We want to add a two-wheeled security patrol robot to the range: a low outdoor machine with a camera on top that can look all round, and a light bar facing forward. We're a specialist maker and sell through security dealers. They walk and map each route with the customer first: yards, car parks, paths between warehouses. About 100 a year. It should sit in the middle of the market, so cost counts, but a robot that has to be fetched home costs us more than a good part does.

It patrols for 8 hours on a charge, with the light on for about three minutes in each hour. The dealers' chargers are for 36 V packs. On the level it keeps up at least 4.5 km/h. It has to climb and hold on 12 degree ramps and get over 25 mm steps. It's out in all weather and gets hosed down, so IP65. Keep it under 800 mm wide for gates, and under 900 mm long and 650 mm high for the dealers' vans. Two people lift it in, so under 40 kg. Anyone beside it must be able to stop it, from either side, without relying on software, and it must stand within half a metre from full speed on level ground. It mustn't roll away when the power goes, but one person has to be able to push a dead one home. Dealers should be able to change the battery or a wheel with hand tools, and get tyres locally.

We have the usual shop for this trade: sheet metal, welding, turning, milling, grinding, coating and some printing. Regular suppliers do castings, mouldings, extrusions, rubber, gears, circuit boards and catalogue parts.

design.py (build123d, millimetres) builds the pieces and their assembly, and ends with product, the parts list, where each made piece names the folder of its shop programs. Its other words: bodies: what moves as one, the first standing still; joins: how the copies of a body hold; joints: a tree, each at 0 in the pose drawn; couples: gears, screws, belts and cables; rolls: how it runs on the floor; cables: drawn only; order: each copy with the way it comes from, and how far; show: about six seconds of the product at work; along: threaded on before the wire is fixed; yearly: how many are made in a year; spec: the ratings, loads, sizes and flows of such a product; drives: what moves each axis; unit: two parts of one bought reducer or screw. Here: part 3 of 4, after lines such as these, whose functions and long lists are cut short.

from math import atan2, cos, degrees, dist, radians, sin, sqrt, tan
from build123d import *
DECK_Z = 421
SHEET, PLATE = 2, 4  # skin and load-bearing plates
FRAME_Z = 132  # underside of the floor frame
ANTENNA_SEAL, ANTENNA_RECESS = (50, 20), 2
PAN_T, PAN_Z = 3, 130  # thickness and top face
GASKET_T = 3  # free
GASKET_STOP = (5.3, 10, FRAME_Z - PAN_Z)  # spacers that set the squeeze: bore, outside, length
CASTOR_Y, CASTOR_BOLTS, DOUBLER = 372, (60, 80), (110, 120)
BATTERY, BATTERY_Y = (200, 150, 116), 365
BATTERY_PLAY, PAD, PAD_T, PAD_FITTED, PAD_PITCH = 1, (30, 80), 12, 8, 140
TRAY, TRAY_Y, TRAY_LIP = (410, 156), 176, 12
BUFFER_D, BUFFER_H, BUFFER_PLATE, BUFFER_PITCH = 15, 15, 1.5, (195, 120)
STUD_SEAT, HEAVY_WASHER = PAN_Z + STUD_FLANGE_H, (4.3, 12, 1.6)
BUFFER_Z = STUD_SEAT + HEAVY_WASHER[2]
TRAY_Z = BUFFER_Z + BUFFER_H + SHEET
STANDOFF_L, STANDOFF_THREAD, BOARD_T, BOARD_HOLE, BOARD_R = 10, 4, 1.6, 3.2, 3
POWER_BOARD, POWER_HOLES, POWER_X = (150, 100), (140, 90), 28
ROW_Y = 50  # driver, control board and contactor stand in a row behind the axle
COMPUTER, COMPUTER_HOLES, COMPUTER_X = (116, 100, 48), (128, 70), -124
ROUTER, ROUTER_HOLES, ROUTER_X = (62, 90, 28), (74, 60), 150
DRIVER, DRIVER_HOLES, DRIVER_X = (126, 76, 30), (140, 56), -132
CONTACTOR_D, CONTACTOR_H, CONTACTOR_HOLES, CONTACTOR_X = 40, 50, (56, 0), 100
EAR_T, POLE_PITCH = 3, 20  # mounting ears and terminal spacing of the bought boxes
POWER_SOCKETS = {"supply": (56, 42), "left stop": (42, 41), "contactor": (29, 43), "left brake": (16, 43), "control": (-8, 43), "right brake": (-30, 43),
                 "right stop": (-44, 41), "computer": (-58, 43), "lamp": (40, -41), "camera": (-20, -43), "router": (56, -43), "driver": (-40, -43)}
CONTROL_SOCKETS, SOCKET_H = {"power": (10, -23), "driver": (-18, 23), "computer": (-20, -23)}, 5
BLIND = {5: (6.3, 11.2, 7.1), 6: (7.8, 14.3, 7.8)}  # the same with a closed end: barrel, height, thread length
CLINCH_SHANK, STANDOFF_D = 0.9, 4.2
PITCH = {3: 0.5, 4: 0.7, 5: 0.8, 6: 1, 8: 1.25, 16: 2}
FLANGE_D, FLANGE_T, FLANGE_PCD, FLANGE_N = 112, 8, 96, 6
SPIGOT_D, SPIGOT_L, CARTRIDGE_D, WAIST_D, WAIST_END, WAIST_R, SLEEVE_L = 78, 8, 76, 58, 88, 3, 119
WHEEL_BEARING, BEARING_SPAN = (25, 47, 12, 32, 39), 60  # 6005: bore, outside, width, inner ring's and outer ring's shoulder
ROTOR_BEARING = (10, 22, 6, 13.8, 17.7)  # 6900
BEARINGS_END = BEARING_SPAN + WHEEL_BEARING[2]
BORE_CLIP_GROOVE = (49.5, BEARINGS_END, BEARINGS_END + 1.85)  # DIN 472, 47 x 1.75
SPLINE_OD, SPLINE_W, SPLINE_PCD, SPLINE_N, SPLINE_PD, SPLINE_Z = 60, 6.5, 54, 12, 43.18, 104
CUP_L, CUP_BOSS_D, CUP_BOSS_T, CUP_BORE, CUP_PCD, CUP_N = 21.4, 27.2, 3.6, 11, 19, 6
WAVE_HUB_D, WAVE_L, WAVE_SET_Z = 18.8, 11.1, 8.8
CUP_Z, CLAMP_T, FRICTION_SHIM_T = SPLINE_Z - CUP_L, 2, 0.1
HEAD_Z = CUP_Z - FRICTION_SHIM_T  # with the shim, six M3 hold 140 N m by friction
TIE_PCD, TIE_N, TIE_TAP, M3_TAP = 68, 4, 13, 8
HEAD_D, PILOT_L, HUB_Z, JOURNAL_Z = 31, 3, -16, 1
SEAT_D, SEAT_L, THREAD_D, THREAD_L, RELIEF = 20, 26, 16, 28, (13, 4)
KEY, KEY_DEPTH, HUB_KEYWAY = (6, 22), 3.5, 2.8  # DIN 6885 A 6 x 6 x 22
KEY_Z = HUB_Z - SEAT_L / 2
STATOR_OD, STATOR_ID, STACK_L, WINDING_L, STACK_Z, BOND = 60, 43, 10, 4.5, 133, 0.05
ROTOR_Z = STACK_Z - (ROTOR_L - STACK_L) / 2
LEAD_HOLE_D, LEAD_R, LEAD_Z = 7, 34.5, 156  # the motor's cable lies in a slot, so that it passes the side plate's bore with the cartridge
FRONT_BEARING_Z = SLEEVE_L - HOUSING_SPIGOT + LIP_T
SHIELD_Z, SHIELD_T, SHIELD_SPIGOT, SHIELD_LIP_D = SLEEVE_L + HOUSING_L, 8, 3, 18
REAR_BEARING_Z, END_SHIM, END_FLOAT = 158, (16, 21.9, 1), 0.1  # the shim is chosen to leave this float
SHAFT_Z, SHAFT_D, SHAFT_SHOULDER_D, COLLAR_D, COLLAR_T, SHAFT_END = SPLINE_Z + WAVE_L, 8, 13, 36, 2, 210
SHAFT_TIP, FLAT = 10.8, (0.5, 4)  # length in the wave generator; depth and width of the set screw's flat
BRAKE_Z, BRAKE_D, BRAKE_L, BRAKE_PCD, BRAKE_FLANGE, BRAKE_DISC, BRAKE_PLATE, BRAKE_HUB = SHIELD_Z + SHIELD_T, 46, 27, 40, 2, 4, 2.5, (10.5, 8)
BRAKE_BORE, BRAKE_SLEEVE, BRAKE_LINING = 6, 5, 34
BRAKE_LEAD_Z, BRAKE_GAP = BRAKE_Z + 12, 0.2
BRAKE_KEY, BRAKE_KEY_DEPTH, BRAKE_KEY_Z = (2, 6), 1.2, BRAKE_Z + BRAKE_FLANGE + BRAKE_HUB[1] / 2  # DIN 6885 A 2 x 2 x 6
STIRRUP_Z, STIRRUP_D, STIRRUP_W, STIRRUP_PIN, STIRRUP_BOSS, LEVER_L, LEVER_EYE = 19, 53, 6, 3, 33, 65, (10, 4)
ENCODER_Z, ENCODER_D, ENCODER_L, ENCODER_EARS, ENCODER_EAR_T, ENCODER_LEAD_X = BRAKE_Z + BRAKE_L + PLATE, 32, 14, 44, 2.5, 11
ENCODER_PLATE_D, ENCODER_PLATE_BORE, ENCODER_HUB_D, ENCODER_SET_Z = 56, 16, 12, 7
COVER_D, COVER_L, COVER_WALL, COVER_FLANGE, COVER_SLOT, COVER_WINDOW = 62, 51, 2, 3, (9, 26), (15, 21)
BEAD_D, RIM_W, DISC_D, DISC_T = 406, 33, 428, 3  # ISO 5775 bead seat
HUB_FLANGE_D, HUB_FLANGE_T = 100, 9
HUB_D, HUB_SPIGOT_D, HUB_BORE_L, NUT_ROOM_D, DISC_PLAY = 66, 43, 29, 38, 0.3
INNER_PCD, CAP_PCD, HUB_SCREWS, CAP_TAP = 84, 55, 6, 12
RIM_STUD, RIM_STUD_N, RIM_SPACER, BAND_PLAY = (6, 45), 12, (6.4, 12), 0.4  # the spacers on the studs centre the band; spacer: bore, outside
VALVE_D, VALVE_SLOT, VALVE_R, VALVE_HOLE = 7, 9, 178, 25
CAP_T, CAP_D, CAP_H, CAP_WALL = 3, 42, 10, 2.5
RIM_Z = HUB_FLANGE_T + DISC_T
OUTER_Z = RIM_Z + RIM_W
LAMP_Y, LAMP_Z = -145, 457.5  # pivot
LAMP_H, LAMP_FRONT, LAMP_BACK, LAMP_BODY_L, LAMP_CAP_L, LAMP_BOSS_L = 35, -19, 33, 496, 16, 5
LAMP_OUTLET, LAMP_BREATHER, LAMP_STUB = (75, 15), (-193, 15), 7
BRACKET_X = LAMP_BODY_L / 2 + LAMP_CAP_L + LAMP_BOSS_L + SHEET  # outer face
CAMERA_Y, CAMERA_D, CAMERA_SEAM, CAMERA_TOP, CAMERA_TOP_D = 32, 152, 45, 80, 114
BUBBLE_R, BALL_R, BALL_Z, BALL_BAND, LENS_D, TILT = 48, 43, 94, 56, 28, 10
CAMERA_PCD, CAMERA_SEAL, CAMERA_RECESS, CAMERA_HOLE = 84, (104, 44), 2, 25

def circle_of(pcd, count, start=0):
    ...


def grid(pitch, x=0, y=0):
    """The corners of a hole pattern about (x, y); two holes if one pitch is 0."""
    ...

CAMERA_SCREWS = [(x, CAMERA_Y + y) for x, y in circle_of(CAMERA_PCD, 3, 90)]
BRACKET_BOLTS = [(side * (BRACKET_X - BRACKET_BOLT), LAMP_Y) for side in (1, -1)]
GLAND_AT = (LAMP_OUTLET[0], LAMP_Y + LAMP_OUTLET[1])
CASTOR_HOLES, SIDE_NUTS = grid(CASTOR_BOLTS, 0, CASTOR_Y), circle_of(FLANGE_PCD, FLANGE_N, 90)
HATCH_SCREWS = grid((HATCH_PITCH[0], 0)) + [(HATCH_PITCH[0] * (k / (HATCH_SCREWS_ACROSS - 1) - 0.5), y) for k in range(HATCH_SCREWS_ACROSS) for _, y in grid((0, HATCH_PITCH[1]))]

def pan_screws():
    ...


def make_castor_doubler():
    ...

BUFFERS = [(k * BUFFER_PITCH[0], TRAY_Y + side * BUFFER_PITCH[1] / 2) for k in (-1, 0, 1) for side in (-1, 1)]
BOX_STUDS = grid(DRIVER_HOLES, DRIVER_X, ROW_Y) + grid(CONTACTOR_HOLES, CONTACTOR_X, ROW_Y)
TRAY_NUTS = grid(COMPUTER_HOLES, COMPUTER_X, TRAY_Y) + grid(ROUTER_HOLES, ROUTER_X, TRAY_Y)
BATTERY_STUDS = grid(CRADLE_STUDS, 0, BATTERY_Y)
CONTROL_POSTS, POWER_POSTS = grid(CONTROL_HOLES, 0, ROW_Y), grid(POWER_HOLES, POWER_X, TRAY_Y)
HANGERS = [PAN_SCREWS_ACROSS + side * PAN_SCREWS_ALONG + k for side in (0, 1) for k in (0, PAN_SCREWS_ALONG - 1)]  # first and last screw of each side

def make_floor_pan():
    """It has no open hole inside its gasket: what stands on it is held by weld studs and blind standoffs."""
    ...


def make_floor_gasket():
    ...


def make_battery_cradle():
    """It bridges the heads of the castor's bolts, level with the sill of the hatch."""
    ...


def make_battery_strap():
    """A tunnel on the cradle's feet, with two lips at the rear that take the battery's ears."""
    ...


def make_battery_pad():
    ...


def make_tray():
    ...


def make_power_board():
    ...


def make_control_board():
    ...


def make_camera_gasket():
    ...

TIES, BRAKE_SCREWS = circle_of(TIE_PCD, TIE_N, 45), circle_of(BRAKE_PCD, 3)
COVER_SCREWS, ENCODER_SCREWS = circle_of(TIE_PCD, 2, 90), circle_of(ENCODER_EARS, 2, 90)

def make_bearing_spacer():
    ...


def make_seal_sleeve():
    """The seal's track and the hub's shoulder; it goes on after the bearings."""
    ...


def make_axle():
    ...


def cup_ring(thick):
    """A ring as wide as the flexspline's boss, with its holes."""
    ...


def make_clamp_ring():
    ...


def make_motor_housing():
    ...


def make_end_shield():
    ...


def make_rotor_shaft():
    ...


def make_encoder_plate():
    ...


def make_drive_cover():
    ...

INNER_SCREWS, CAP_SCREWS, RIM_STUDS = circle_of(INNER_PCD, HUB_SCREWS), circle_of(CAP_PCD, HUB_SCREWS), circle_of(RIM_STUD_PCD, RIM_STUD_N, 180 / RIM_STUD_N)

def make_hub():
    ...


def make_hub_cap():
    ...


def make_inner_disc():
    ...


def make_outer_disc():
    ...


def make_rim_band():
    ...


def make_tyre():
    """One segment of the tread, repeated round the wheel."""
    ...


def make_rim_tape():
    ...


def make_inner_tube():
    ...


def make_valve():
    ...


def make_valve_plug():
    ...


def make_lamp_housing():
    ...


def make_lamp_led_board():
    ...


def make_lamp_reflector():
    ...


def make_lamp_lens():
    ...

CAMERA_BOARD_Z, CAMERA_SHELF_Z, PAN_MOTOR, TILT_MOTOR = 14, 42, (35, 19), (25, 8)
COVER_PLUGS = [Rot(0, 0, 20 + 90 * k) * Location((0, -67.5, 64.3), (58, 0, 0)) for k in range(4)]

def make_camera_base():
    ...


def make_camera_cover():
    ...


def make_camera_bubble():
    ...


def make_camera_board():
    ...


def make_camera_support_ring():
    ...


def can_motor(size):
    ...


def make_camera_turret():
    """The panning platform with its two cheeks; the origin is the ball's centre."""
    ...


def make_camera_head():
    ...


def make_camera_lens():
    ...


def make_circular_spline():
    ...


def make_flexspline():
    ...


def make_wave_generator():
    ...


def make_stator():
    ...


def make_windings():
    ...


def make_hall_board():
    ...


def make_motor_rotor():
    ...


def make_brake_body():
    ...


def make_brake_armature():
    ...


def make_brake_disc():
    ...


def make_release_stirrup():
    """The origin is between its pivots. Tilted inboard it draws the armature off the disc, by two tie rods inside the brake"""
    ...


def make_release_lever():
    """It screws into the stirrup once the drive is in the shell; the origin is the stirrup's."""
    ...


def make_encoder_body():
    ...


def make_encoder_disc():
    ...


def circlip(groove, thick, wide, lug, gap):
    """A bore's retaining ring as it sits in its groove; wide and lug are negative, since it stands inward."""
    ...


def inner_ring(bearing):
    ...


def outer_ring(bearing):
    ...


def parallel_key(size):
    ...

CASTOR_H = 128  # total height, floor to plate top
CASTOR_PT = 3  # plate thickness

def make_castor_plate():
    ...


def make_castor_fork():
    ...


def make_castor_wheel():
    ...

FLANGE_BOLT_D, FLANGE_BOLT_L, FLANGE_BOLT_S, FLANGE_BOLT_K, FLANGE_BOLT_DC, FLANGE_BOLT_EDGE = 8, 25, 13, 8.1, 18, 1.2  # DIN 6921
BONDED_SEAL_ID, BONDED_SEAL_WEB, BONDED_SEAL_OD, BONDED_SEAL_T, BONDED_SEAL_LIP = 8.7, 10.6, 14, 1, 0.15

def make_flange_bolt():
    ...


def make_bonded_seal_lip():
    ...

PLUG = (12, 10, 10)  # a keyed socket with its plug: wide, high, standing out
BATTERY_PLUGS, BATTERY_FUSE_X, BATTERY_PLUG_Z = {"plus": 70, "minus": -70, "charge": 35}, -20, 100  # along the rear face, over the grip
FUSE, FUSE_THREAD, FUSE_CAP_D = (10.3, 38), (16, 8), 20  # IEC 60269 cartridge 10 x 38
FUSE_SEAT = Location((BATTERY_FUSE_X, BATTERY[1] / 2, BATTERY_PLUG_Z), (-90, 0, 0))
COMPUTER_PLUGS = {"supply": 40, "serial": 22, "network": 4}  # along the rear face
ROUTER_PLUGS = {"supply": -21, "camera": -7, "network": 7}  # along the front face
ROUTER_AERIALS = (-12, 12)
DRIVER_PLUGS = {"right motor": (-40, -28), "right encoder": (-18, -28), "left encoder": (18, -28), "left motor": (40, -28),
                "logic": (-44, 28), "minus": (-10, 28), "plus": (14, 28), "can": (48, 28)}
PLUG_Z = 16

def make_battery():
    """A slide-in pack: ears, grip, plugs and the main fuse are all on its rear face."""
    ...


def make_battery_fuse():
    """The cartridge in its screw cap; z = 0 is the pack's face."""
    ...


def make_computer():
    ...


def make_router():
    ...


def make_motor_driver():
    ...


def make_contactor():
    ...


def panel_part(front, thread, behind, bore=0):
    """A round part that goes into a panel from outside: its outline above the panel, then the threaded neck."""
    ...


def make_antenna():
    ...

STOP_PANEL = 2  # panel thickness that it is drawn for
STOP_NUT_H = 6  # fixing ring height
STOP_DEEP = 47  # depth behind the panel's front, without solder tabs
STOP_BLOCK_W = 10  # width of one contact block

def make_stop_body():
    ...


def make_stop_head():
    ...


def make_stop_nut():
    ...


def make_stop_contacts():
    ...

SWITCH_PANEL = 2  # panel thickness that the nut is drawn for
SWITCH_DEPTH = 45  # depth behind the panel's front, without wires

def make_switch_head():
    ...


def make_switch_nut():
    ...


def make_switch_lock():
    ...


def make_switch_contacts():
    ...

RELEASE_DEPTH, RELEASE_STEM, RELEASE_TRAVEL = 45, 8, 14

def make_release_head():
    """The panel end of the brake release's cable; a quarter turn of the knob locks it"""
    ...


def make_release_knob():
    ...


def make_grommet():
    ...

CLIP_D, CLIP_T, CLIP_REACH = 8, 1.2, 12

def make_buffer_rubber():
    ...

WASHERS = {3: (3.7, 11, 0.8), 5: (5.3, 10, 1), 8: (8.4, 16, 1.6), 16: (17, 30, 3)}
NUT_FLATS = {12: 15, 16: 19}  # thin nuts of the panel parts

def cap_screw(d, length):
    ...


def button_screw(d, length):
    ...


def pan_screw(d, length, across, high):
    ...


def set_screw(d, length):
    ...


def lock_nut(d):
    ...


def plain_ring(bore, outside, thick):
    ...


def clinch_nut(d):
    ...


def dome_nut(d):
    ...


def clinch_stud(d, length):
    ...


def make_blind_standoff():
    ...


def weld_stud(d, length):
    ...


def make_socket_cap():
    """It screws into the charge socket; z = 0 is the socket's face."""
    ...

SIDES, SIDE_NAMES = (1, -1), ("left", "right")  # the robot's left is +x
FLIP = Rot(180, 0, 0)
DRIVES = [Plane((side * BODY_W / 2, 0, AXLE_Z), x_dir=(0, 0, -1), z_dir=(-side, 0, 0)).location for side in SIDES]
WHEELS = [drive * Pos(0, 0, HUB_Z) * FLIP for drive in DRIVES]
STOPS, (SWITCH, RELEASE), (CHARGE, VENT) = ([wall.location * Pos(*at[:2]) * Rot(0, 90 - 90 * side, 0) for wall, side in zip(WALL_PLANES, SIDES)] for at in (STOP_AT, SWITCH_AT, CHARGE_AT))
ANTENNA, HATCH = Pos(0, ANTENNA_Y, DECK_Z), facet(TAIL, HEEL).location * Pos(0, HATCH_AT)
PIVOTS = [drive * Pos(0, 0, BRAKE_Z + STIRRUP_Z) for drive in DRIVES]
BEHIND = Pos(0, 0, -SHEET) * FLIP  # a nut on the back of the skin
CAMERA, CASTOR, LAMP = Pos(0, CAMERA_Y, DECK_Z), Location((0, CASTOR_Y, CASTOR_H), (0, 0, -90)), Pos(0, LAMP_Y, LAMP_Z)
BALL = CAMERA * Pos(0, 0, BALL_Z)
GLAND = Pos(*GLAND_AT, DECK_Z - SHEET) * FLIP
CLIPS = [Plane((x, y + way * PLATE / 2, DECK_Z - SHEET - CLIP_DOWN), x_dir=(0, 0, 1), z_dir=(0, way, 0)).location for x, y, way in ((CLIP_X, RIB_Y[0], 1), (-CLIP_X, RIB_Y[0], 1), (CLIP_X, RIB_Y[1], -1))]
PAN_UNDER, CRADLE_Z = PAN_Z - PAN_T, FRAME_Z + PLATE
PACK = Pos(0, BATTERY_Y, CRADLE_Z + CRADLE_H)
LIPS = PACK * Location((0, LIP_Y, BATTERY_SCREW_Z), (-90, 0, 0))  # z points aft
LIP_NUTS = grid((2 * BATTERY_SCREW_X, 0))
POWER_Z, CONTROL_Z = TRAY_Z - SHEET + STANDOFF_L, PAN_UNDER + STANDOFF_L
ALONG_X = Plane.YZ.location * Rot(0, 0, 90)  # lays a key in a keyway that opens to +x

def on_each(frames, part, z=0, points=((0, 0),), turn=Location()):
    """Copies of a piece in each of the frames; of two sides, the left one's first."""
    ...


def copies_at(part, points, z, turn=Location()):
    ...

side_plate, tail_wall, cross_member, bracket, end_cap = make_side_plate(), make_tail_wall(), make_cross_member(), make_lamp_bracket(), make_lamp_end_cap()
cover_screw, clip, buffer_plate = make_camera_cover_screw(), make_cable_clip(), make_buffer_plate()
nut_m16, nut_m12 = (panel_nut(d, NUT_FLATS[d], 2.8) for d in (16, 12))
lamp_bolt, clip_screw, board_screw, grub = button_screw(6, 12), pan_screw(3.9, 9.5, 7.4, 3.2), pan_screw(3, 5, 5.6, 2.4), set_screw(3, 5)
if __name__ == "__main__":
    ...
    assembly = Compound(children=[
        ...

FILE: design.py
        *on_each(DRIVES, make_bearing_spacer(), WHEEL_BEARING[2]),  # Bearing spacer
        *on_each(DRIVES, outer_ring(WHEEL_BEARING), BEARING_SPAN),  # Inner bearing outer ring
        *on_each(DRIVES, inner_ring(WHEEL_BEARING), BEARING_SPAN),  # Inner bearing inner ring
        *on_each(DRIVES, circlip(BORE_CLIP_GROOVE[0], 1.75, -4.4, -6.4, 7.3), BEARINGS_END),  # Bore circlip
        *on_each(DRIVES, make_axle()),  # Axle
        *on_each(DRIVES, make_seal_sleeve(), HUB_Z),  # Seal sleeve
        *on_each(DRIVES, cup_ring(FRICTION_SHIM_T), HEAD_Z),  # Friction shim
        *on_each(DRIVES, make_flexspline(), SPLINE_Z),  # Flexspline
        *on_each(DRIVES, make_clamp_ring(), CUP_Z + CUP_BOSS_T),  # Clamp ring
        *on_each(DRIVES, cap_screw(3, 12), CUP_Z + CUP_BOSS_T + CLAMP_T, circle_of(CUP_PCD, CUP_N)),  # Flexspline screw
        *on_each(DRIVES, make_circular_spline(), SPLINE_Z),  # Circular spline
        *on_each(DRIVES, cap_screw(3, 12), SPLINE_Z + SPLINE_W, circle_of(SPLINE_PCD, SPLINE_N)),  # Spline screw
        *on_each(DRIVES, make_wave_generator(), SPLINE_Z),  # Wave generator
        *on_each(DRIVES, grub, SPLINE_Z + WAVE_SET_Z, [(SHAFT_D / 2 - FLAT[0] + 5, 0)], Rot(0, 90, 0)),  # Set screw
        *on_each(DRIVES, grub, SPLINE_Z + WAVE_SET_Z, [(0, -SHAFT_D / 2 - 5)], Rot(90, 0, 0)),  # Second set screw
        *on_each(DRIVES, plain_ring(*WASHERS[3]), SPLINE_Z, turn=FLIP),  # End washer
        *on_each(DRIVES, button_screw(3, 8), SPLINE_Z - WASHERS[3][2], turn=FLIP),  # End screw
        *on_each(DRIVES, make_motor_housing(), SLEEVE_L),  # Motor housing
        *on_each(DRIVES, make_stator(), STACK_Z),  # Stator
        *on_each(DRIVES, make_windings(), STACK_Z),  # Windings
        *on_each(DRIVES, make_hall_board(), STACK_Z),  # Hall board
        *on_each(DRIVES, make_rotor_shaft(), SHAFT_Z),  # Rotor shaft
        *on_each(DRIVES, make_motor_rotor(), ROTOR_Z),  # Motor rotor
        *on_each(DRIVES, outer_ring(ROTOR_BEARING), FRONT_BEARING_Z),  # Front bearing outer ring
        *on_each(DRIVES, inner_ring(ROTOR_BEARING), FRONT_BEARING_Z),  # Front bearing inner ring
        *on_each(DRIVES, outer_ring(ROTOR_BEARING), REAR_BEARING_Z),  # Rear bearing outer ring
        *on_each(DRIVES, inner_ring(ROTOR_BEARING), REAR_BEARING_Z),  # Rear bearing inner ring
        *on_each(DRIVES, plain_ring(*END_SHIM), REAR_BEARING_Z + ROTOR_BEARING[2] + END_FLOAT),  # End shim
        *on_each(DRIVES, make_end_shield(), SHIELD_Z),  # End shield
        *on_each(DRIVES, cap_screw(4, 60), BRAKE_Z, TIES),  # Tie screw
        *on_each(DRIVES, parallel_key(BRAKE_KEY), BRAKE_KEY_Z, [(BRAKE_BORE / 2 - BRAKE_KEY_DEPTH, 0)], ALONG_X),  # Brake key
        *on_each(DRIVES, make_brake_body(), BRAKE_Z),  # Brake body
        *on_each(DRIVES, make_brake_armature(), BRAKE_Z),  # Brake armature
        *on_each(DRIVES, make_brake_disc(), BRAKE_Z),  # Brake disc
        *on_each(PIVOTS, make_release_stirrup()),  # Release stirrup
        *on_each(PIVOTS, make_release_lever()),  # Release lever
        *on_each(DRIVES, make_encoder_plate(), BRAKE_Z + BRAKE_L),  # Encoder plate
        *on_each(DRIVES, cap_screw(3, 40), ENCODER_Z, BRAKE_SCREWS),  # Brake screw
        *on_each(DRIVES, make_encoder_body(), ENCODER_Z),  # Encoder body
        *on_each(DRIVES, make_encoder_disc(), ENCODER_Z),  # Encoder disc
        *on_each(DRIVES, set_screw(3, 3), ENCODER_Z + ENCODER_SET_Z, [(ENCODER_HUB_D / 2, 0)], Rot(0, 90, 0)),  # Encoder set screw
        *on_each(DRIVES, cap_screw(3, 6), ENCODER_Z + ENCODER_EAR_T, ENCODER_SCREWS),  # Encoder screw
        *on_each(DRIVES, make_drive_cover(), BRAKE_Z),  # Drive cover
        *on_each(DRIVES, cap_screw(3, 8), BRAKE_Z + COVER_FLANGE, COVER_SCREWS),  # Cover screw

        *on_each(DRIVES, parallel_key(KEY), KEY_Z, [(SEAT_D / 2 - KEY_DEPTH, 0)], ALONG_X),  # Hub key
        *on_each(WHEELS, make_hub()),  # Hub
        *on_each(WHEELS, make_inner_disc(), HUB_FLANGE_T),  # Inner disc
        *on_each(WHEELS, make_rim_band(), RIM_Z),  # Rim band
        *on_each(WHEELS, clinch_stud(*RIM_STUD), HUB_FLANGE_T, RIM_STUDS),  # Rim stud
        *on_each(WHEELS, plain_ring(*RIM_SPACER, RIM_W), RIM_Z, RIM_STUDS),  # Rim spacer
        *on_each(WHEELS, button_screw(5, 12), RIM_Z, INNER_SCREWS),  # Hub screw
        *on_each(WHEELS, make_tyre(), RIM_Z + RIM_W / 2),  # Tyre
        *on_each(WHEELS, make_inner_tube(), RIM_Z + RIM_W / 2),  # Inner tube
        *on_each(WHEELS, make_rim_tape(), RIM_Z + RIM_W / 2),  # Rim tape
        *on_each(WHEELS, make_valve(), RIM_Z + RIM_W / 2),  # Tyre valve
        *on_each(WHEELS, make_outer_disc(), OUTER_Z),  # Outer disc
        *on_each(WHEELS, dome_nut(RIM_STUD[0]), OUTER_Z + DISC_T, RIM_STUDS),  # Rim nut
        *on_each(WHEELS, make_valve_plug(), OUTER_Z + DISC_T, [(VALVE_R, 0)]),  # Valve plug
        *on_each(WHEELS, plain_ring(*WASHERS[16]), HUB_BORE_L),  # Axle washer
        *on_each(WHEELS, lock_nut(16), HUB_BORE_L + WASHERS[16][2]),  # Axle nut
        *on_each(WHEELS, make_hub_cap(), OUTER_Z + DISC_T),  # Hub cap
        *on_each(WHEELS, button_screw(5, 16), OUTER_Z + DISC_T + CAP_T, CAP_SCREWS),  # Cap screw

        *[Location((side * BRACKET_X, LAMP_Y, DECK_Z), (0, 0, 90 - 90 * side)) * bracket for side in SIDES],  # Lamp bracket
        *copies_at(button_screw(6, 10), BRACKET_BOLTS, DECK_Z + SHEET),  # Bracket screw
        LAMP * make_lamp_housing(),  # Lamp housing-1
        *[LAMP * Location((side * LAMP_BODY_L / 2, 0, 0), (0, 90 - 90 * side, 0)) * end_cap for side in SIDES],  # Lamp end cap
        LAMP * make_lamp_led_board(),  # Lamp LED board-1
        LAMP * make_lamp_reflector(),  # Lamp reflector-1
        LAMP * make_lamp_lens(),  # Lamp lens-1
        *[LAMP * Location((side * BRACKET_X, 0, 0), (0, 90 * side, 0)) * lamp_bolt for side in SIDES],  # Lamp screw
        GLAND * panel_part([(17, 0), (17, 3.5), (12, 3.5), (12, 5.5), (16.8, 5.5), (16.8, 16), (12, 22), (6, 22)], 12, 8, 6),  # Lamp gland-1
        GLAND * BEHIND * nut_m12,  # Gland nut-1

        CAMERA * make_grommet(),  # Camera grommet-1
        CAMERA * make_camera_gasket(),  # Camera gasket-1
        *copies_at(plain_ring(*GASKET_STOP), CAMERA_SCREWS, DECK_Z),  # Camera spacer
        CAMERA * make_camera_base(),  # Camera base-1
        CAMERA * Pos(0, 0, CAMERA_BOARD_Z) * make_camera_board(),  # Camera board-1
        CAMERA * Pos(0, 0, CAMERA_SHELF_Z) * make_camera_support_ring(),  # Camera support ring-1
        CAMERA * Pos(0, 0, CAMERA_SHELF_Z - PAN_MOTOR[1]) * can_motor(PAN_MOTOR),  # Camera pan motor-1
        BALL * make_camera_turret(),  # Camera turret-1
        BALL * Location((BALL_BAND / 2 + 0.5, 0, 0), (0, 90, 0)) * can_motor(TILT_MOTOR),  # Camera tilt motor-1
        BALL * Rot(-TILT, 0, 0) * make_camera_head(),  # Camera head-1
        BALL * Rot(-TILT, 0, 0) * make_camera_lens(),  # Camera lens-1
        BALL * make_camera_bubble(),  # Camera bubble-1
        CAMERA * make_camera_cover(),  # Camera cover-1
        *[CAMERA * place * cover_screw for place in COVER_PLUGS],  # Camera cover screw
        *copies_at(button_screw(4, 12), CAMERA_SCREWS, DECK_Z - SHEET, FLIP),  # Camera screw

        *on_each(STOPS, make_stop_body()),  # Stop button body
        *on_each(STOPS, make_stop_head()),  # Stop button head
        *on_each(STOPS, make_stop_nut()),  # Stop button nut
        *on_each(STOPS, make_stop_contacts()),  # Stop button contacts
        SWITCH * make_switch_head(),  # Key switch head-1
        SWITCH * make_switch_lock(),  # Key switch lock-1
        SWITCH * make_switch_nut(),  # Key switch nut-1
        SWITCH * make_switch_contacts(),  # Key switch contacts-1
        RELEASE * make_release_head(),  # Release head-1
        RELEASE * make_release_knob(),  # Release knob-1
        RELEASE * make_switch_nut(),  # Release nut-1
        CHARGE * panel_part([(22, 0), (22, 4, 1), (12, 4), (12, -5), (8.4, -5), (8.4, 3), (0, 3)], 16, 15),  # Charge socket-1
        CHARGE * BEHIND * nut_m16,  # Socket nut-1
        CHARGE * Pos(0, 0, 4) * make_socket_cap(),  # Socket cap-1
        VENT * panel_part([(22, 0), (22, 6, 1), (0, 6)], 16, 10),  # Vent-1
        VENT * BEHIND * nut_m16,  # Vent nut-1
        ANTENNA * plain_ring(*ANTENNA_SEAL[::-1], GASKET_T),  # Antenna gasket-1
        ANTENNA * make_antenna(),  # Antenna-1
        ANTENNA * BEHIND * nut_m16,  # Antenna nut-1
        *on_each(CLIPS, clip),  # Cable clip
        *on_each(CLIPS, clip_screw, 2 * CLIP_T),  # Clip screw

        Pos(0, CASTOR_Y, CASTOR_H) * make_castor_doubler(),  # Castor doubler-1
        CASTOR * make_castor_plate(),  # Castor plate-1
        CASTOR * make_castor_fork(),  # Castor fork-1
        CASTOR * make_castor_wheel(),  # Castor wheel-1
        *copies_at(plain_ring(BONDED_SEAL_WEB, BONDED_SEAL_OD, BONDED_SEAL_T), CASTOR_HOLES, FRAME_Z + PLATE),  # Bonded seal ring
        *copies_at(make_bonded_seal_lip(), CASTOR_HOLES, FRAME_Z + PLATE),  # Bonded seal lip
        *copies_at(make_flange_bolt(), CASTOR_HOLES, FRAME_Z + PLATE + BONDED_SEAL_T),  # Castor bolt
        *copies_at(plain_ring(*WASHERS[8]), CASTOR_HOLES, CASTOR_H - CASTOR_PT, FLIP),  # Castor washer
        *copies_at(lock_nut(8), CASTOR_HOLES, CASTOR_H - CASTOR_PT - WASHERS[8][2], FLIP),  # Castor nut

        *copies_at(weld_stud(5, 16), BATTERY_STUDS, CRADLE_Z),  # Battery stud
        Pos(0, BATTERY_Y, CRADLE_Z) * make_battery_cradle(),  # Battery cradle-1
        Pos(0, BATTERY_Y, CRADLE_Z + SHEET) * make_battery_strap(),  # Battery strap-1
        *copies_at(plain_ring(*WASHERS[5]), BATTERY_STUDS, CRADLE_Z + 2 * SHEET),  # Strap washer
        *copies_at(lock_nut(5), BATTERY_STUDS, CRADLE_Z + 2 * SHEET + WASHERS[5][2]),  # Strap nut
        *on_each([LIPS], clinch_nut(5), -SHEET, LIP_NUTS, FLIP),  # Lip nut
        *on_each([PACK], make_battery_pad(), BATTERY[2] + (PAD_FITTED - PAD_T) / 2, grid((PAD_PITCH, 0))),  # Battery pad
        PACK * make_battery(),  # Battery-1
        PACK * FUSE_SEAT * make_battery_fuse(),  # Battery fuse-1
        *on_each([LIPS], button_screw(5, 10), EAR_T, LIP_NUTS),  # Battery screw

        Pos(0, 0, PAN_UNDER) * make_floor_pan(),  # Floor pan-1
        Pos(0, 0, FRAME_Z - GASKET_T) * make_floor_gasket(),  # Floor gasket-1
        *copies_at(plain_ring(*GASKET_STOP), pan_screws(), PAN_Z),  # Gasket spacer
        *copies_at(button_screw(5, 14), pan_screws(), PAN_UNDER, FLIP),  # Pan screw
        *copies_at(weld_stud(4, 6), BUFFERS, PAN_Z),  # Buffer stud
        *copies_at(weld_stud(4, 12), BOX_STUDS, PAN_Z),  # Unit stud
        *copies_at(make_blind_standoff(), CONTROL_POSTS, PAN_UNDER),  # Pan standoff
        *copies_at(plain_ring(3, STANDOFF_D, STANDOFF_L), POWER_POSTS, TRAY_Z - SHEET),  # Standoff
        Pos(DRIVER_X, ROW_Y, PAN_Z) * make_motor_driver(),  # Motor driver-1
        Pos(CONTACTOR_X, ROW_Y, PAN_Z) * make_contactor(),  # Contactor-1
        *copies_at(plain_ring(*HEAVY_WASHER), BOX_STUDS, PAN_Z + EAR_T),  # Unit washer
        *copies_at(lock_nut(4), BOX_STUDS, PAN_Z + EAR_T + HEAVY_WASHER[2]),  # Unit nut
        Pos(0, ROW_Y, CONTROL_Z) * make_control_board(),  # Control board-1
        *copies_at(plain_ring(*HEAVY_WASHER), BUFFERS, STUD_SEAT),  # Buffer washer
        *copies_at(buffer_plate, BUFFERS, BUFFER_Z),  # Buffer foot
        *copies_at(make_buffer_rubber(), BUFFERS, BUFFER_Z),  # Buffer rubber
        *copies_at(buffer_plate, BUFFERS, BUFFER_Z + BUFFER_H, FLIP),  # Buffer top
        Pos(0, TRAY_Y, TRAY_Z) * make_tray(),  # Tray-1
        *copies_at(clinch_nut(4), TRAY_NUTS, TRAY_Z - SHEET, FLIP),  # Tray nut
        *copies_at(pan_screw(4, 5, 8, 3.1), BUFFERS, TRAY_Z),  # Tray screw
        Pos(COMPUTER_X, TRAY_Y, TRAY_Z) * make_computer(),  # Computer-1
        Pos(ROUTER_X, TRAY_Y, TRAY_Z) * make_router(),  # Router-1
        *copies_at(button_screw(4, 8), TRAY_NUTS, TRAY_Z + EAR_T),  # Unit screw
        Pos(POWER_X, TRAY_Y, POWER_Z) * make_power_board(),  # Power board-1
        *copies_at(board_screw, POWER_POSTS, POWER_Z + BOARD_T),  # Board screw
        *copies_at(board_screw, CONTROL_POSTS, CONTROL_Z + BOARD_T),  # Control board screw
    ])


# ================================================================ harness
def spot(frame, *point):
    return tuple((frame * Pos(*point)).position)


def cable(d, finish, *corners, on=("body", "body", "body"), bend=3.4):
    """A cable along straight runs; on names the bodies of its start, its run and its end, and bend is the radius at each corner, in diameters."""
    points = [Vector(*c) for c in corners]
    ways = [(b - a).normalized() for a, b in zip(points, points[1:])]
    through = [(points[0], ways[0])]
    for corner, before, after in zip(points[1:], ways, ways[1:]):
        back = bend * d * tan(radians(before.get_angle(after) / 2))
        through += [(corner - before * back, before), (corner + after * back, after)]
    through.append((points[-1], ways[-1]))
    bodies = [on[0], *[on[1]] * (len(through) - 2), on[2]]
    return {"d": d, "finish": finish, "through": [[body, [round(v, 2) for v in p], [round(v, 3) for v in way]] for body, (p, way) in zip(bodies, through)]}


def rise(socket, z):
    """Up from a socket to the height z."""
    return [socket, (*socket[:2], z)]


def drop(socket, z):
    return rise(socket, z)[::-1]


def into(frame, x, deep):
    """The last run to a terminal behind a panel."""
    return [spot(frame, x, 0, -deep - 40), spot(frame, x, 0, -deep)]


def clamp(frame, x, y, z):
    """The last run into the end of a contact block."""
    return [spot(frame, x, 3 * y, z), spot(frame, x, y, z)]

def level(points, z):
    """The same run, begun at the height z."""
    return [(*points[0][:2], z), *points]


def elbow(socket, y, z):
    """Out of a level socket as far as y, then up to z."""
    return [socket, (socket[0], y, socket[2]), (socket[0], y, z)]


def harness():
    """Each lead from the shell to the floor has slack, so that the pan can be set on the ground before anything is unplugged"""
    power = {name: (POWER_X + x, TRAY_Y + y, POWER_Z + BOARD_T + SOCKET_H) for name, (x, y) in POWER_SOCKETS.items()}
    control = {name: (x, ROW_Y + y, CONTROL_Z + BOARD_T + SOCKET_H) for name, (x, y) in CONTROL_SOCKETS.items()}
    battery = {name: spot(PACK, x, BATTERY[1] / 2 + PLUG[2], BATTERY_PLUG_Z) for name, x in BATTERY_PLUGS.items()}
    driver = {name: (DRIVER_X + x, ROW_Y + y, PAN_Z + DRIVER[2] + PLUG[2]) for name, (x, y) in DRIVER_PLUGS.items()}
    computer = {name: (COMPUTER_X + x, TRAY_Y + COMPUTER[1] / 2 + PLUG[2], TRAY_Z + PLUG_Z) for name, x in COMPUTER_PLUGS.items()}
    router = {name: (ROUTER_X + x, TRAY_Y - ROUTER[1] / 2 - PLUG[2], TRAY_Z + PLUG_Z) for name, x in ROUTER_PLUGS.items()}
    aerials = [(ROUTER_X + x, TRAY_Y + ROUTER[1] / 2 + PLUG[2], TRAY_Z + PLUG_Z) for x in ROUTER_AERIALS]
    pole_out, pole_in = [(x, y, PAN_Z + CONTACTOR_H + PLUG[2]) for x, y in grid((POLE_PITCH, 0), CONTACTOR_X, ROW_Y)]
    coil = (CONTACTOR_X, ROW_Y - CONTACTOR_D / 2 - PLUG[2] / 2, PAN_Z + PLUG_Z)
    motors = [[spot(drive, LEAD_R, 0, LEAD_Z + z) for z in (0, 36)] for drive in DRIVES]
    brakes = [spot(drive, -BRAKE_D / 2, 0, BRAKE_LEAD_Z) for drive in DRIVES]
    encoders = [[spot(drive, ENCODER_LEAD_X, 0, ENCODER_Z + ENCODER_L + z) for z in (0, 25)] for drive in DRIVES]
    network, camera = [spot(CAMERA, x, 0, CAMERA_BOARD_Z - 6) for x in (-6, 6)]
    lamp, platform = (*GLAND_AT, LAMP_Z - LAMP_H / 2 - LAMP_STUB), DECK_Z + CAMERA_SEAM + 3
    (_, front, high), (_, rear, _) = (spot(clip, -CLIP_REACH, 0, CLIP_D / 2 + CLIP_T) for clip in CLIPS[::2])
    eyes = [spot(pivot, -LEVER_L, 0, -LEVER_EYE[1] / 2) for pivot in PIVOTS]
    beside = lambda p, x=0, y=0, z=0: (p[0] + x, p[1] + y, p[2] + z)
    sheath = [*into(RELEASE, 0, RELEASE_DEPTH)[::-1], beside(eyes[1], -90), eyes[1]]
    key_in, key_out = (clamp(SWITCH, 0, y, 8 - SWITCH_DEPTH) for y in (18, -18))
    stops = [clamp(stop, STOP_BLOCK_W / 2, -15, 8 - STOP_DEEP) for stop in STOPS]
    red, black, grey, blue, orange = (f"{colour} plastic" for colour in ("red", "black", "grey", "blue", "orange"))
    return [
        cable(4.5, red, *elbow(battery["plus"], 468, 296), *drop(pole_in, 296)),
        cable(4.5, black, *elbow(battery["minus"], 468, 296), *drop(driver["minus"], 296)),
        cable(5, black, *elbow(battery["charge"], 470, 306), *level(into(CHARGE, 0, 15), 306)),
        cable(3.5, red, *rise(beside(pole_in, 4.5), key_in[0][2]), *key_in),
        cable(3.5, red, *rise(beside(power["supply"], 2.5), key_out[0][2]), *key_out),
        cable(4.5, red, *rise(pole_out, 212), *drop(driver["plus"], 212)),
        cable(3.5, black, *rise(beside(driver["minus"], -5), 222), (-90, 250, 222), (60, 250, 222), *drop(beside(power["supply"], -2.5), 222)),
        *[cable(4.5, orange, *rise(power[f"{name} stop"], stop[0][2]), *stop) for name, stop in zip(SIDE_NAMES, stops)],
        cable(3, grey, *rise(power["contactor"], 184), (power["contactor"][0], 10, 184), *elbow(coil, 10, 184)[::-1]),
        *[cable(3, grey, *rise(brake, 322), beside(brake, y=150, z=322 - brake[2]), *drop(power[f"{name} brake"], 322)) for name, brake in zip(SIDE_NAMES, brakes)],
        cable(3.5, orange, *rise(power["driver"], 182), (-40, 104, 182), (-150, 104, 190), *drop(driver["logic"], 190)),
        cable(6, orange, *motors[0], (motors[0][1][0], front, motors[0][1][2]), (motors[0][1][0], front, high), (driver["left motor"][0], front, high),
              (driver["left motor"][0], front, 200), *drop(driver["left motor"], 200)),
        cable(6, orange, *motors[1], beside(motors[1][1], y=-60), (driver["right motor"][0], -60, 200), *drop(driver["right motor"], 200)),
        cable(4, grey, *encoders[0], beside(encoders[0][1], y=60), (0, 60, 225), *drop(driver["left encoder"], 225)),
        cable(4, grey, *encoders[1], beside(encoders[1][1], y=55), (driver["right encoder"][0], 55, 232), *drop(driver["right encoder"], 215)),
        cable(5, grey, *rise(power["control"], 190), *drop(control["power"], 190)),
        cable(3, grey, *rise(control["driver"], 190), *drop(driver["can"], 190)),
        cable(3, grey, *elbow(computer["serial"], 250, 205), (-30, 110, 205), *drop(control["computer"], 205)),
        cable(4, black, *elbow(computer["supply"], 252, 196), *drop(power["computer"], 196)),
        cable(4, black, *elbow(router["supply"], 105, 196), *drop(power["router"], 196)),
        cable(5, blue, *elbow(computer["network"], 262, 234), (190, 262, 234), (190, 100, 234), *elbow(router["network"], 100, 234)[::-1][1:]),
        cable(5, blue, *rise(network, high), (15, rear, high), (router["camera"][0], rear, high), *elbow(router["camera"], 100, 330)[::-1]),
        cable(4, black, *rise(camera, 370), *drop(power["camera"], 370)),
        cable(1.2, grey, *[spot(CAMERA, 12, 0, z) for z in (CAMERA_BOARD_Z + BOARD_T, CAMERA_SHELF_Z - PAN_MOTOR[1])]),
        cable(1.2, grey, *rise(spot(CAMERA, 0, 0, CAMERA_BOARD_Z + BOARD_T), platform), *drop(spot(BALL, BALL_BAND / 2 + 2.5, 0, -TILT_MOTOR[0] / 2), platform), on=("body", "pan", "pan")),
        cable(6, black, *rise(lamp, 365), (50, -70, 365), *drop(power["lamp"], 365)),
        *[cable(3, black, *elbow(aerial, 246, z), *drop(spot(ANTENNA, 0, y, -12), z)) for aerial, y, z in zip(aerials, (3, -3), (360, 350))],
        # The release's sheath ends on the right lever and its wire on the left, so that a pull draws the two together
        cable(5, black, *sheath, on=("body", "body", "right release"), bend=6),
        cable(1.6, "stainless steel", *sheath, on=("release", "body", "right release"), bend=6 * 5 / 1.6),
        cable(1.6, "stainless steel", *eyes[::-1], on=("right release", "body", "left release")),
    ]


# ================================================================ the product
WHITE, ALLOY, SHEET_ALLOY = "#f1f0ea paint", "aluminium 6061-T6", "aluminium 5052-H32"
TYRE, REDUCER = "bicycle tyre 20 x 2.6 (65-406), knobby, with woven rim tape, inner tube and angled valve", "strain wave reducer, cup component set 17, 50 to 1, 16 N m"
MOTOR, BRAKE = "frameless torque motor 60 x 10, bore 33, 0.5 N m, Hall sensors, with side lead exit", "spring-applied brake 0.25 N m, 24 V 7 W, bore 6, 46 x 27, with friction flange and hand release"
ENCODER, CASTOR_UNIT = "optical kit encoder 2000 counts, 5 V, bore 6", "swivel castor, top plate 100 x 85, 100 x 32 rubber, 70 kg"
LIGHT_BAR, DOME = "LED light bar 21 inch, single row, 10 to 60 V, 63 W, IP67", "mini pan-tilt dome camera, 12 V 9 W, IP66, with geared stepper motors"
STOP_UNIT, SWITCH_UNIT = "emergency stop button 22 mm, 40 mm head, twist release, 2 NC, IP65", "panel key switch 22 mm, 2 positions, maintained, 1 NO, IP65"
BUFFER_UNIT, BONDED_SEAL = "rubber buffer mount 15 x 15 M4, two tapped holes", "bonded seal M8, 8.7 x 14 x 1, nitrile, 400 bar"
THICK_WASHER, GASKET_SPACER = "heavy washer DIN 7349 M4, 4.3 x 12 x 1.6", "aluminium round spacer M5 x 2, plain, outside 10"
ANTENNA_UNIT = "puck antenna for mobile network and satellite positioning, two leads, M16 stud, with gasket, IP67"
RELEASE_UNIT = "turn-to-lock Bowden pull cable with knob, 22 mm panel head, sealed, stroke 14"
PACK_UNIT = "lithium-ion battery pack 36 V 35 Ah (10S7P 21700), with protection board, thermistor and screw-cap fuse 10 x 38, 58 V 30 A"


def made(name, material, finish):
    return {name: {"folder": name.lower().replace(" ", "_"), "material": material, "finish": finish}}


def bought(name, sold_as, material, finish, grams, *threads, **more):
    return {name: {"bought": sold_as, "material": material, "finish": finish, "grams": grams, **({"threads": list(threads)} if threads else {}), **more}}


def standard(size, *names, finish="stainless steel"):
    return {name: {"bought": size, "finish": finish} for name in names}


def thread(d, pitch, start, end, male=False):
    return {"male": male, "d": d, "pitch": pitch, "from": list(start), "to": list(end)}


def neck(d, length):
    return thread(d, 1.5, (0, 0, 0), (0, 0, -length), True)


def ring_nut(name, d, high, material="brass, nickel plated", finish="nickel"):
    return bought(name, f"hex lock nut M{d}x1.5, {NUT_FLATS[d]} across flats, {high} high", material, finish, round(d / 5, 1), thread(d, 1.5, (0, 0, 0), (0, 0, high)))


def blind(name, d, grams):
    return bought(name, f"self-clinching blind nut M{d}, closed end, {BLIND[d][1]} high", "stainless steel 303", "stainless steel", grams,
                  thread(d, PITCH[d], (0, 0, -CLINCH_SHANK), (0, 0, BLIND[d][2] - CLINCH_SHANK)))


def stud(name, d, length):
    return bought(name, f"aluminium weld stud M{d} x {length}, ISO 13918 PT", "aluminium 5754", "aluminium", round(d * d * length / 550, 2),
                  thread(d, PITCH[d], (0, 0, 2), (0, 0, length), True))


def each(name, count, side=0):
    """The names of count copies; side 1 gives the right-hand side's."""
    return [f"{name}-{side * count + k + 1}" for k in range(count)]


def one(side, *names):
    return [f"{name}-{side + 1}" for name in names]


def put(copies, way=None, travel=30, **more):
    return {"put": copies if isinstance(copies, list) else [copies], **({"from": [round(v, 3) for v in way], "travel": travel} if way else {}), **more}


def group(name, *steps):
    return {"group": name, "steps": list(steps)}


def normal(frame, sign=1):
    return tuple(Plane(frame).z_dir * sign)


ABOVE, BELOW, AFT = (0, 0, 1), (0, 0, -1), (0, 1, 0)
INSIDE_Y = 120  # where parts for the inside come up through the floor opening
LAMP_PARTS = ["Lamp housing-1", *each("Lamp end cap", 2), "Lamp LED board-1", "Lamp reflector-1", "Lamp lens-1"]
CAMERA_PARTS = [*one(0, "Camera base", "Camera board", "Camera support ring", "Camera pan motor", "Camera turret", "Camera tilt motor", "Camera head", "Camera lens",
                     "Camera bubble", "Camera cover"), *each("Camera cover screw", 4)]


def bearing(side, name):
    return one(side, f"{name} bearing outer ring", f"{name} bearing inner ring")


def drive_steps(s):
    inboard, outboard, name = normal(DRIVES[s]), normal(DRIVES[s], -1), SIDE_NAMES[s]
    part = lambda *names: one(s, *names)
    return [
        group(f"{name} rotor", put(part("Rotor shaft")), put(part("Motor rotor"), inboard, 90), put(bearing(s, "Front"), outboard), put(bearing(s, "Rear"), inboard, 65)),
        group(f"{name} motor", put(part("Motor housing")), put(part("Stator", "Windings", "Hall board"), inboard, 40), put(f"@{name} rotor", inboard, 65),
              put(part("End shim"), inboard, 55), put(part("End shield"), inboard, 65), put(part("Wave generator"), outboard), put(part("Set screw"), BELOW),
              put(part("Second set screw"), tuple(-Plane(DRIVES[s]).y_dir)), put(part("End washer"), outboard), put(part("End screw"), outboard), put(part("Brake key"), BELOW, 45),
              put(part("Brake body", "Brake armature", "Brake disc", "Release stirrup"), inboard, 55), put(part("Encoder plate"), inboard), put(each("Brake screw", 3, s), inboard, 50),
              put(part("Encoder body", "Encoder disc"), inboard), put(each("Encoder screw", 2, s), inboard), put(part("Encoder set screw"), BELOW)),
        group(f"{name} axle", put(part("Axle")), put(bearing(s, "Inner"), outboard, 150), put(part("Bearing spacer"), outboard, 135), put(bearing(s, "Outer"), outboard, 90)),
        group(f"{name} drive", put(part("Bearing sleeve")), put(f"@{name} axle", inboard, 195),
              put(part("Bore circlip"), inboard, 55), put(part("Shaft seal"), outboard, 70), put(part("Seal sleeve"), outboard, 75), put(part("Friction shim"), inboard, 45),
              put(part("Circular spline"), inboard), put(each("Spline screw", SPLINE_N, s), inboard), put(part("Flexspline"), inboard, 45), put(part("Clamp ring"), inboard, 45),
              put(each("Flexspline screw", CUP_N, s), inboard, 50), put(f"@{name} motor", inboard), put(each("Tie screw", TIE_N, s), inboard, 70),
              put(part("Drive cover"), inboard, 60), put(each("Cover screw", 2, s), inboard, 65), put(part("Sleeve O-ring"), inboard, 230)),
        put(f"@{name} drive", outboard, 235), put(each("Flange screw", FLANGE_N, s), outboard), from_inside(part("Release lever"), PIVOTS[s] * Rot(0, 90, 0), 15)]


def wheel_steps(s):
    inboard, outboard, name = normal(DRIVES[s]), normal(DRIVES[s], -1), SIDE_NAMES[s]
    part = lambda *names: one(s, *names)
    return [
        group(f"{name} wheel", put(part("Inner disc")), put(each("Rim stud", RIM_STUD_N, s), inboard, 50), put(each("Rim spacer", RIM_STUD_N, s), outboard, 50),
              put(part("Rim band"), outboard, 50), put(part("Hub"), inboard, 50), put(each("Hub screw", HUB_SCREWS, s), outboard, 50),
              put(part("Tyre", "Inner tube", "Rim tape", "Tyre valve"), outboard, 60), put(part("Outer disc"), outboard),
              put(each("Rim nut", RIM_STUD_N, s), outboard), put(part("Valve plug"), outboard)),
        put(part("Hub key"), BELOW), put(f"@{name} wheel", outboard, 80), put(part("Axle washer"), outboard), put(part("Axle nut"), outboard),
        put(part("Hub cap"), outboard), put(each("Cap screw", HUB_SCREWS, s), outboard)]


def from_inside(copies, frame, clear=55):
    """A part that comes up through the floor opening and goes on behind the frame's panel."""
    back = Vector(normal(frame, -clear))
    start = frame.position + back
    moves = [back, Vector(0, INSIDE_Y - start.Y, 0), Vector(0, 0, -start.Z)]
    return put(copies, path=[[round(v, 2) for v in move] for move in moves])


def panel_steps(frame, outside, *inside):
    return [put(outside, normal(frame)), *[from_inside(name, frame) for name in inside]]


def side_joins(s):
    pair = lambda a, b, how: [*one(s, a, b), how]
    return [*[[f"{name}-{s + 1}", other, "weld"] for name in ("Side plate", "Tail wall") for other in ("Hood-1", "Floor frame-1")], pair("Side plate", "Tail wall", "weld"),
            *[[f"Side plate-{s + 1}", tube, "weld"] for tube in each("Cross member", 2)], *[[nut, f"Side plate-{s + 1}", "press"] for nut in each("Side nut", FLANGE_N, s) + each("Skid nut", 2, s)],
            *[[name, f"Inner disc-{s + 1}", "press"] for name in each("Rim stud", RIM_STUD_N, s)],
            pair("Tyre valve", "Inner tube", "glue"), pair("Stator", "Motor housing", "glue"), pair("Motor rotor", "Rotor shaft", "glue"),
            pair("End screw", "Rotor shaft", "glue"), pair("Lamp screw", "Lamp end cap", "glue"), *[[name, f"End shield-{s + 1}", "glue"] for name in each("Brake screw", 3, s)],
            pair("Shaft seal", "Bearing sleeve", "press"), pair("Outer bearing inner ring", "Axle", "press"), pair("Inner bearing inner ring", "Axle", "press"),
            pair("Front bearing inner ring", "Rotor shaft", "press"), pair("Rear bearing inner ring", "Rotor shaft", "press"),
            pair("Bore circlip", "Bearing sleeve", "snap"), pair("Sleeve O-ring", "Bearing sleeve", "snap"), pair("Valve plug", "Outer disc", "snap")]


def wheel_body(s):
    return [*one(s, "Axle", "Seal sleeve", "Bearing spacer", "Outer bearing inner ring", "Inner bearing inner ring", "Friction shim", "Flexspline", "Clamp ring", "Hub key", "Hub", "Inner disc",
                 "Rim band", "Tyre", "Inner tube", "Rim tape", "Tyre valve", "Outer disc", "Valve plug", "Axle washer", "Axle nut", "Hub cap"), *each("Flexspline screw", CUP_N, s),
            *[copy for name in ("Rim stud", "Rim spacer", "Rim nut") for copy in each(name, RIM_STUD_N, s)], *each("Hub screw", HUB_SCREWS, s), *each("Cap screw", HUB_SCREWS, s)]


def rotor_body(s):
    return one(s, "Rotor shaft", "Motor rotor", "Front bearing inner ring", "Rear bearing inner ring", "Wave generator", "Set screw", "Second set screw", "End washer", "End screw",
               "Brake key", "Brake disc", "Encoder disc", "Encoder set screw")


def hinge(name, on, at, axis, **more):
    return {"name": name, "type": "hinge", "on": on, "moves": name, "at": list(at), "axis": list(axis), **more}


def slide(*joint, **more):
    return {**hinge(*joint, **more), "type": "slide"}


PAN_SCREW_N, HATCH_SCREW_N = len(pan_screws()), len(HATCH_SCREWS)
PAN_STUDS = each("Buffer stud", len(BUFFERS)) + each("Unit stud", len(BOX_STUDS))
HANGER_SCREWS = [f"Pan screw-{k + 1}" for k in HANGERS]
LEVER_RATIO = degrees(1 / (2 * LEVER_L))  # the two levers share the knob's stroke

product = {
    "name": "Two-wheeled security patrol robot",
    "yearly": 100,
    "pieces": {
        **made("Hood", SHEET_ALLOY, WHITE), **made("Side plate", SHEET_ALLOY, WHITE), **made("Tail wall", SHEET_ALLOY, WHITE), **made("Floor frame", SHEET_ALLOY, WHITE),
        **made("Cross member", SHEET_ALLOY, WHITE), **made("Hatch", SHEET_ALLOY, WHITE), **made("Castor doubler", SHEET_ALLOY, "aluminium"), **made("Skid", SHEET_ALLOY, "aluminium"), **made("Floor pan", SHEET_ALLOY, "aluminium"),
        **made("Floor gasket", "foam", "black foam"), **made("Hatch gasket", "foam", "black foam"), **made("Camera gasket", "foam", "black foam"), **made("Battery pad", "foam", "black foam"),
        **made("Battery cradle", SHEET_ALLOY, "aluminium"), **made("Battery strap", SHEET_ALLOY, "aluminium"), **made("Tray", SHEET_ALLOY, "aluminium"),
        **made("Lamp bracket", "stainless steel 304", "black paint"), **made("Power board", "FR4", "green"), **made("Control board", "FR4", "green"),
        **made("Bearing sleeve", ALLOY, "aluminium"), **made("Bearing spacer", "steel C45", "bright steel"), **made("Axle", "alloy steel 42CrMo4", "bright steel"),
        **made("Seal sleeve", "stainless steel 420", "stainless steel"),
        **made("Clamp ring", "stainless steel 304", "stainless steel"), **made("Motor housing", ALLOY, "aluminium"), **made("End shield", ALLOY, "aluminium"),
        **made("Rotor shaft", "steel C45", "bright steel"), **made("Encoder plate", SHEET_ALLOY, "aluminium"), **made("Drive cover", "PA12", "black plastic"),
        **made("Hub", ALLOY, "aluminium"), **made("Hub cap", ALLOY, "aluminium"), **made("Inner disc", SHEET_ALLOY, WHITE), **made("Outer disc", SHEET_ALLOY, WHITE),
        **made("Rim band", SHEET_ALLOY, "aluminium"),

        **bought("Tyre", TYRE, "rubber", "black rubber", 780), **bought("Inner tube", TYRE, "rubber", "black rubber", 190), **bought("Tyre valve", TYRE, "brass", "brass", 10),
        **bought("Rim tape", TYRE, "pa6", "blue plastic", 39, flexible=True), **bought("Rim spacer", "aluminium round spacer M6 x 33, plain, outside 12", "aluminium", "aluminium", 7.2),
        **bought("Valve plug", "hole plug 25 mm, flat head 30, panel 0.8 to 3.2", "pa66", "white plastic", 2),
        **bought("Circular spline", REDUCER, "cast iron", "grey steel", 75), **bought("Flexspline", REDUCER, "alloy steel", "bright steel", 30),
        **bought("Wave generator", REDUCER, "bearing steel", "bright steel", 45, thread(3, 0.5, (SHAFT_D / 2, 0, WAVE_SET_Z), (WAVE_HUB_D / 2, 0, WAVE_SET_Z)),
                 thread(3, 0.5, (0, -SHAFT_D / 2, WAVE_SET_Z), (0, -WAVE_HUB_D / 2, WAVE_SET_Z))),
        **bought("Friction shim", "diamond-coated friction shim for a size 17 flexspline, 0.1 thick", "spring steel", "grey steel", 0.3),
        **bought("Stator", MOTOR, "laminated silicon steel", "steel", 68), **bought("Windings", MOTOR, "copper, potted", "copper", 70),
        **bought("Hall board", MOTOR, "glass-epoxy board", "green", 2.4), **bought("Motor rotor", MOTOR, "steel ring with neodymium magnets", "nickel", 54),
        **bought("Brake body", BRAKE, "mild steel S235", "zinc steel", 170), **bought("Brake armature", BRAKE, "mild steel S235", "grey steel", 29),
        **bought("Brake disc", BRAKE, "steel hub, aluminium disc with linings", "black", 13),
        **bought("Release stirrup", BRAKE, "mild steel S235", "zinc steel", 12, thread(4, 0.7, (-STIRRUP_BOSS, 0, 0), (8 - STIRRUP_BOSS, 0, 0))),
        **bought("Release lever", "screw-in hand lever M4 with cable eye, for the brake's release", "zinc steel", "zinc steel", 9, thread(4, 0.7, (-STIRRUP_BOSS, 0, 0), (6 - STIRRUP_BOSS, 0, 0), True)),
        **bought("Release head", RELEASE_UNIT, "stainless steel", "stainless steel", 120, neck(22, 16)), **bought("Release knob", RELEASE_UNIT, "pa6", "black plastic", 20),
        **bought("Release nut", RELEASE_UNIT, "pa6", "grey plastic", 2.5, thread(22, 1.5, (0, 0, -SWITCH_PANEL), (0, 0, -SWITCH_PANEL - 5))),
        **bought("Encoder body", ENCODER, "pa66", "black plastic", 14), **bought("Encoder disc", ENCODER, "aluminium", "aluminium", 3, thread(3, 0.5, (BRAKE_BORE / 2, 0, ENCODER_SET_Z), (ENCODER_HUB_D / 2, 0, ENCODER_SET_Z))),
        **bought("Shaft seal", "rotary shaft seal 32 x 45 x 7, type AS, nbr", "rubber", "black rubber", 12.5),
        **bought("Bore circlip", "bore circlip DIN 472 47 x 1.75, groove 49.5 x 1.85", "spring steel", "blackened steel", 6.5),
        **bought("End shim", "shim ring 16 x 22 x 1, steel, DIN 988", "steel", "bright steel", 1.4),
        **bought("Hub key", "parallel key DIN6885 A 6 x 6 x 22, steel C45", "steel C45", "bright steel", 5.9),
        **bought("Brake key", "parallel key DIN6885 A 2 x 2 x 6, steel C45", "steel C45", "bright steel", 0.18),
        **bought("End washer", "large or penny washer ISO7093 M3.5, 11 x 0.8, zinc steel", "zinc steel", "zinc steel", 0.5),
        **standard("BEARING 6005", *[f"{a} bearing {b} ring" for a in ("Outer", "Inner") for b in ("outer", "inner")], finish="bright steel"),
        **standard("BEARING 6900", *[f"{a} bearing {b} ring" for a in ("Front", "Rear") for b in ("outer", "inner")], finish="bright steel"),
        **standard("ORING 75x1.5", "Sleeve O-ring", finish="black rubber"),

        **bought("Lamp housing", LIGHT_BAR, "aluminium", "black paint", 850), **bought("Lamp LED board", LIGHT_BAR, "aluminium-core board", "#f2e27a plastic", 85),
        **bought("Lamp end cap", LIGHT_BAR, "aluminium", "black paint", 45, thread(6, 1, (LAMP_CAP_L + LAMP_BOSS_L, 0, 0), (LAMP_CAP_L + LAMP_BOSS_L - 14, 0, 0))),
        **bought("Lamp reflector", LIGHT_BAR, "PC", "chrome", 50), **bought("Lamp lens", LIGHT_BAR, "PC", "clear", 50),
        **standard("GLAND M12", "Lamp gland", finish="black plastic"), **ring_nut("Gland nut", 12, 2.8, material="pa6", finish="black plastic"),
        **bought("Camera base", DOME, "aluminium", WHITE, 260, *[thread(4, 0.7, (x, y, CAMERA_RECESS), (x, y, CAMERA_RECESS + 10)) for x, y in circle_of(CAMERA_PCD, 3, 90)]),
        **bought("Camera cover", DOME, "aluminium", WHITE, 150), **bought("Camera cover screw", DOME, "stainless steel", "dark grey paint", 2),
        **bought("Camera bubble", DOME, "PC", "clear", 50), **bought("Camera board", DOME, "glass-epoxy board", "green", 45),
        **bought("Camera support ring", DOME, "PC", "black plastic", 40), **bought("Camera pan motor", DOME, "steel", "zinc steel", 55),
        **bought("Camera turret", DOME, "PC", "black plastic", 45), **bought("Camera tilt motor", DOME, "steel", "zinc steel", 20),
        **bought("Camera head", DOME, "PC", "black plastic", 85), **bought("Camera lens", DOME, "glass", "#1c2740 plastic", 6),
        **bought("Camera grommet", "push-fit rubber grommet with a tapered lip, hole 25, bore 19, panel 2", "rubber", "black rubber", 2.6, flexible=True),

        **bought("Stop button body", STOP_UNIT, "pa6", "yellow plastic", 14, neck(22, 13)), **bought("Stop button head", STOP_UNIT, "pa6", "red plastic", 14),
        **bought("Stop button nut", STOP_UNIT, "pa6", "grey plastic", 4, thread(22, 1.5, (0, 0, -STOP_PANEL), (0, 0, -STOP_PANEL - STOP_NUT_H))), **bought("Stop button contacts", STOP_UNIT, "pa6", "grey plastic", 28),
        **bought("Key switch head", SWITCH_UNIT, "pa6", "black plastic", 12, neck(22, 16)), **bought("Key switch lock", SWITCH_UNIT, "zinc alloy", "chrome", 24),
        **bought("Key switch nut", SWITCH_UNIT, "pa6", "grey plastic", 2.5, thread(22, 1.5, (0, 0, -SWITCH_PANEL), (0, 0, -SWITCH_PANEL - 5))),
        **bought("Key switch contacts", SWITCH_UNIT, "pa6", "grey plastic", 20),
        **bought("Charge socket", "sealed charge socket M12 T-coded, panel, front mount, 63 V, 12 A", "brass, nickel plated", "nickel", 21, neck(16, 15), thread(12, 1, (0, 0, 4), (0, 0, -5))),
        **ring_nut("Socket nut", 16, 2.8), **bought("Socket cap", "screw cap for an M12 socket, IP67", "pa66", "black plastic", 2, thread(12, 1, (0, 0, 0), (0, 0, -7), True)),
        **bought("Vent", "pressure equalising vent M16 x 1.5, membrane, IP68", "pa6", "black plastic", 5, neck(16, 10)), **ring_nut("Vent nut", 16, 2.8),
        **bought("Antenna", ANTENNA_UNIT, "ASA", "white plastic", 55, neck(16, 12)), **bought("Antenna gasket", ANTENNA_UNIT, "foam", "black foam", 0.5), **ring_nut("Antenna nut", 16, 2.8),
        **bought("Cable clip", "nylon P-clip 8 mm, 10 wide, M4, black", "pa6", "black plastic", 0.75, flexible=True),
        **bought("Castor plate", CASTOR_UNIT, "zinc steel", "zinc steel", 295), **bought("Castor fork", CASTOR_UNIT, "zinc steel", "zinc steel", 304), **bought("Castor wheel", CASTOR_UNIT, "rubber", "grey", 208),
        **bought("Castor bolt", "hex flange bolt M8 x 25, class 8.8, zinc plated, DIN 6921", "steel, class 8.8", "zinc steel", 18.7, thread(8, 1.25, (0, 0, -2.5), (0, 0, -FLANGE_BOLT_L), True)),
        **bought("Bonded seal ring", BONDED_SEAL, "zinc steel", "zinc steel", 0.51), **bought("Bonded seal lip", BONDED_SEAL, "rubber", "black rubber", 0.04),
        **bought("Battery", PACK_UNIT, "ABS", "#23508c plastic", 6600, thread(FUSE_THREAD[0], 1.5, spot(FUSE_SEAT, 0, 0, 0), spot(FUSE_SEAT, 0, 0, -FUSE_THREAD[1]))),
        **bought("Battery fuse", PACK_UNIT, "pa66", "black plastic", 14, neck(*FUSE_THREAD)),
        **bought("Motor driver", "two-channel brushless servo drive, 20 to 60 V, 2 x 20 A, Hall and encoder inputs, CAN, 24 V logic supply, safe torque off", "aluminium", "dark grey paint", 380),
        **bought("Contactor", "DC contactor 60 V 50 A, coil 24 V 3 W", "pa66", "black plastic", 150),
        **bought("Computer", "fanless vision computer, 12 V 15 W", "aluminium", "black paint", 650), **bought("Router", "mobile router with satellite receiver, 12 V 5 W", "aluminium", "grey paint", 160),
        **bought("Buffer foot", BUFFER_UNIT, "zinc steel", "zinc steel", 2.3, thread(4, 0.7, (0, 0, 0), (0, 0, 4))), **bought("Buffer rubber", BUFFER_UNIT, "rubber", "black rubber", 2.4, flexible=True),
        **bought("Buffer top", BUFFER_UNIT, "zinc steel", "zinc steel", 2.3, thread(4, 0.7, (0, 0, 0), (0, 0, 4))),

        **blind("Frame nut", 5, 2), **blind("Hatch nut", 5, 2), **blind("Side nut", 6, 4), **blind("Skid nut", 6, 4), **blind("Deck nut", 6, 4),
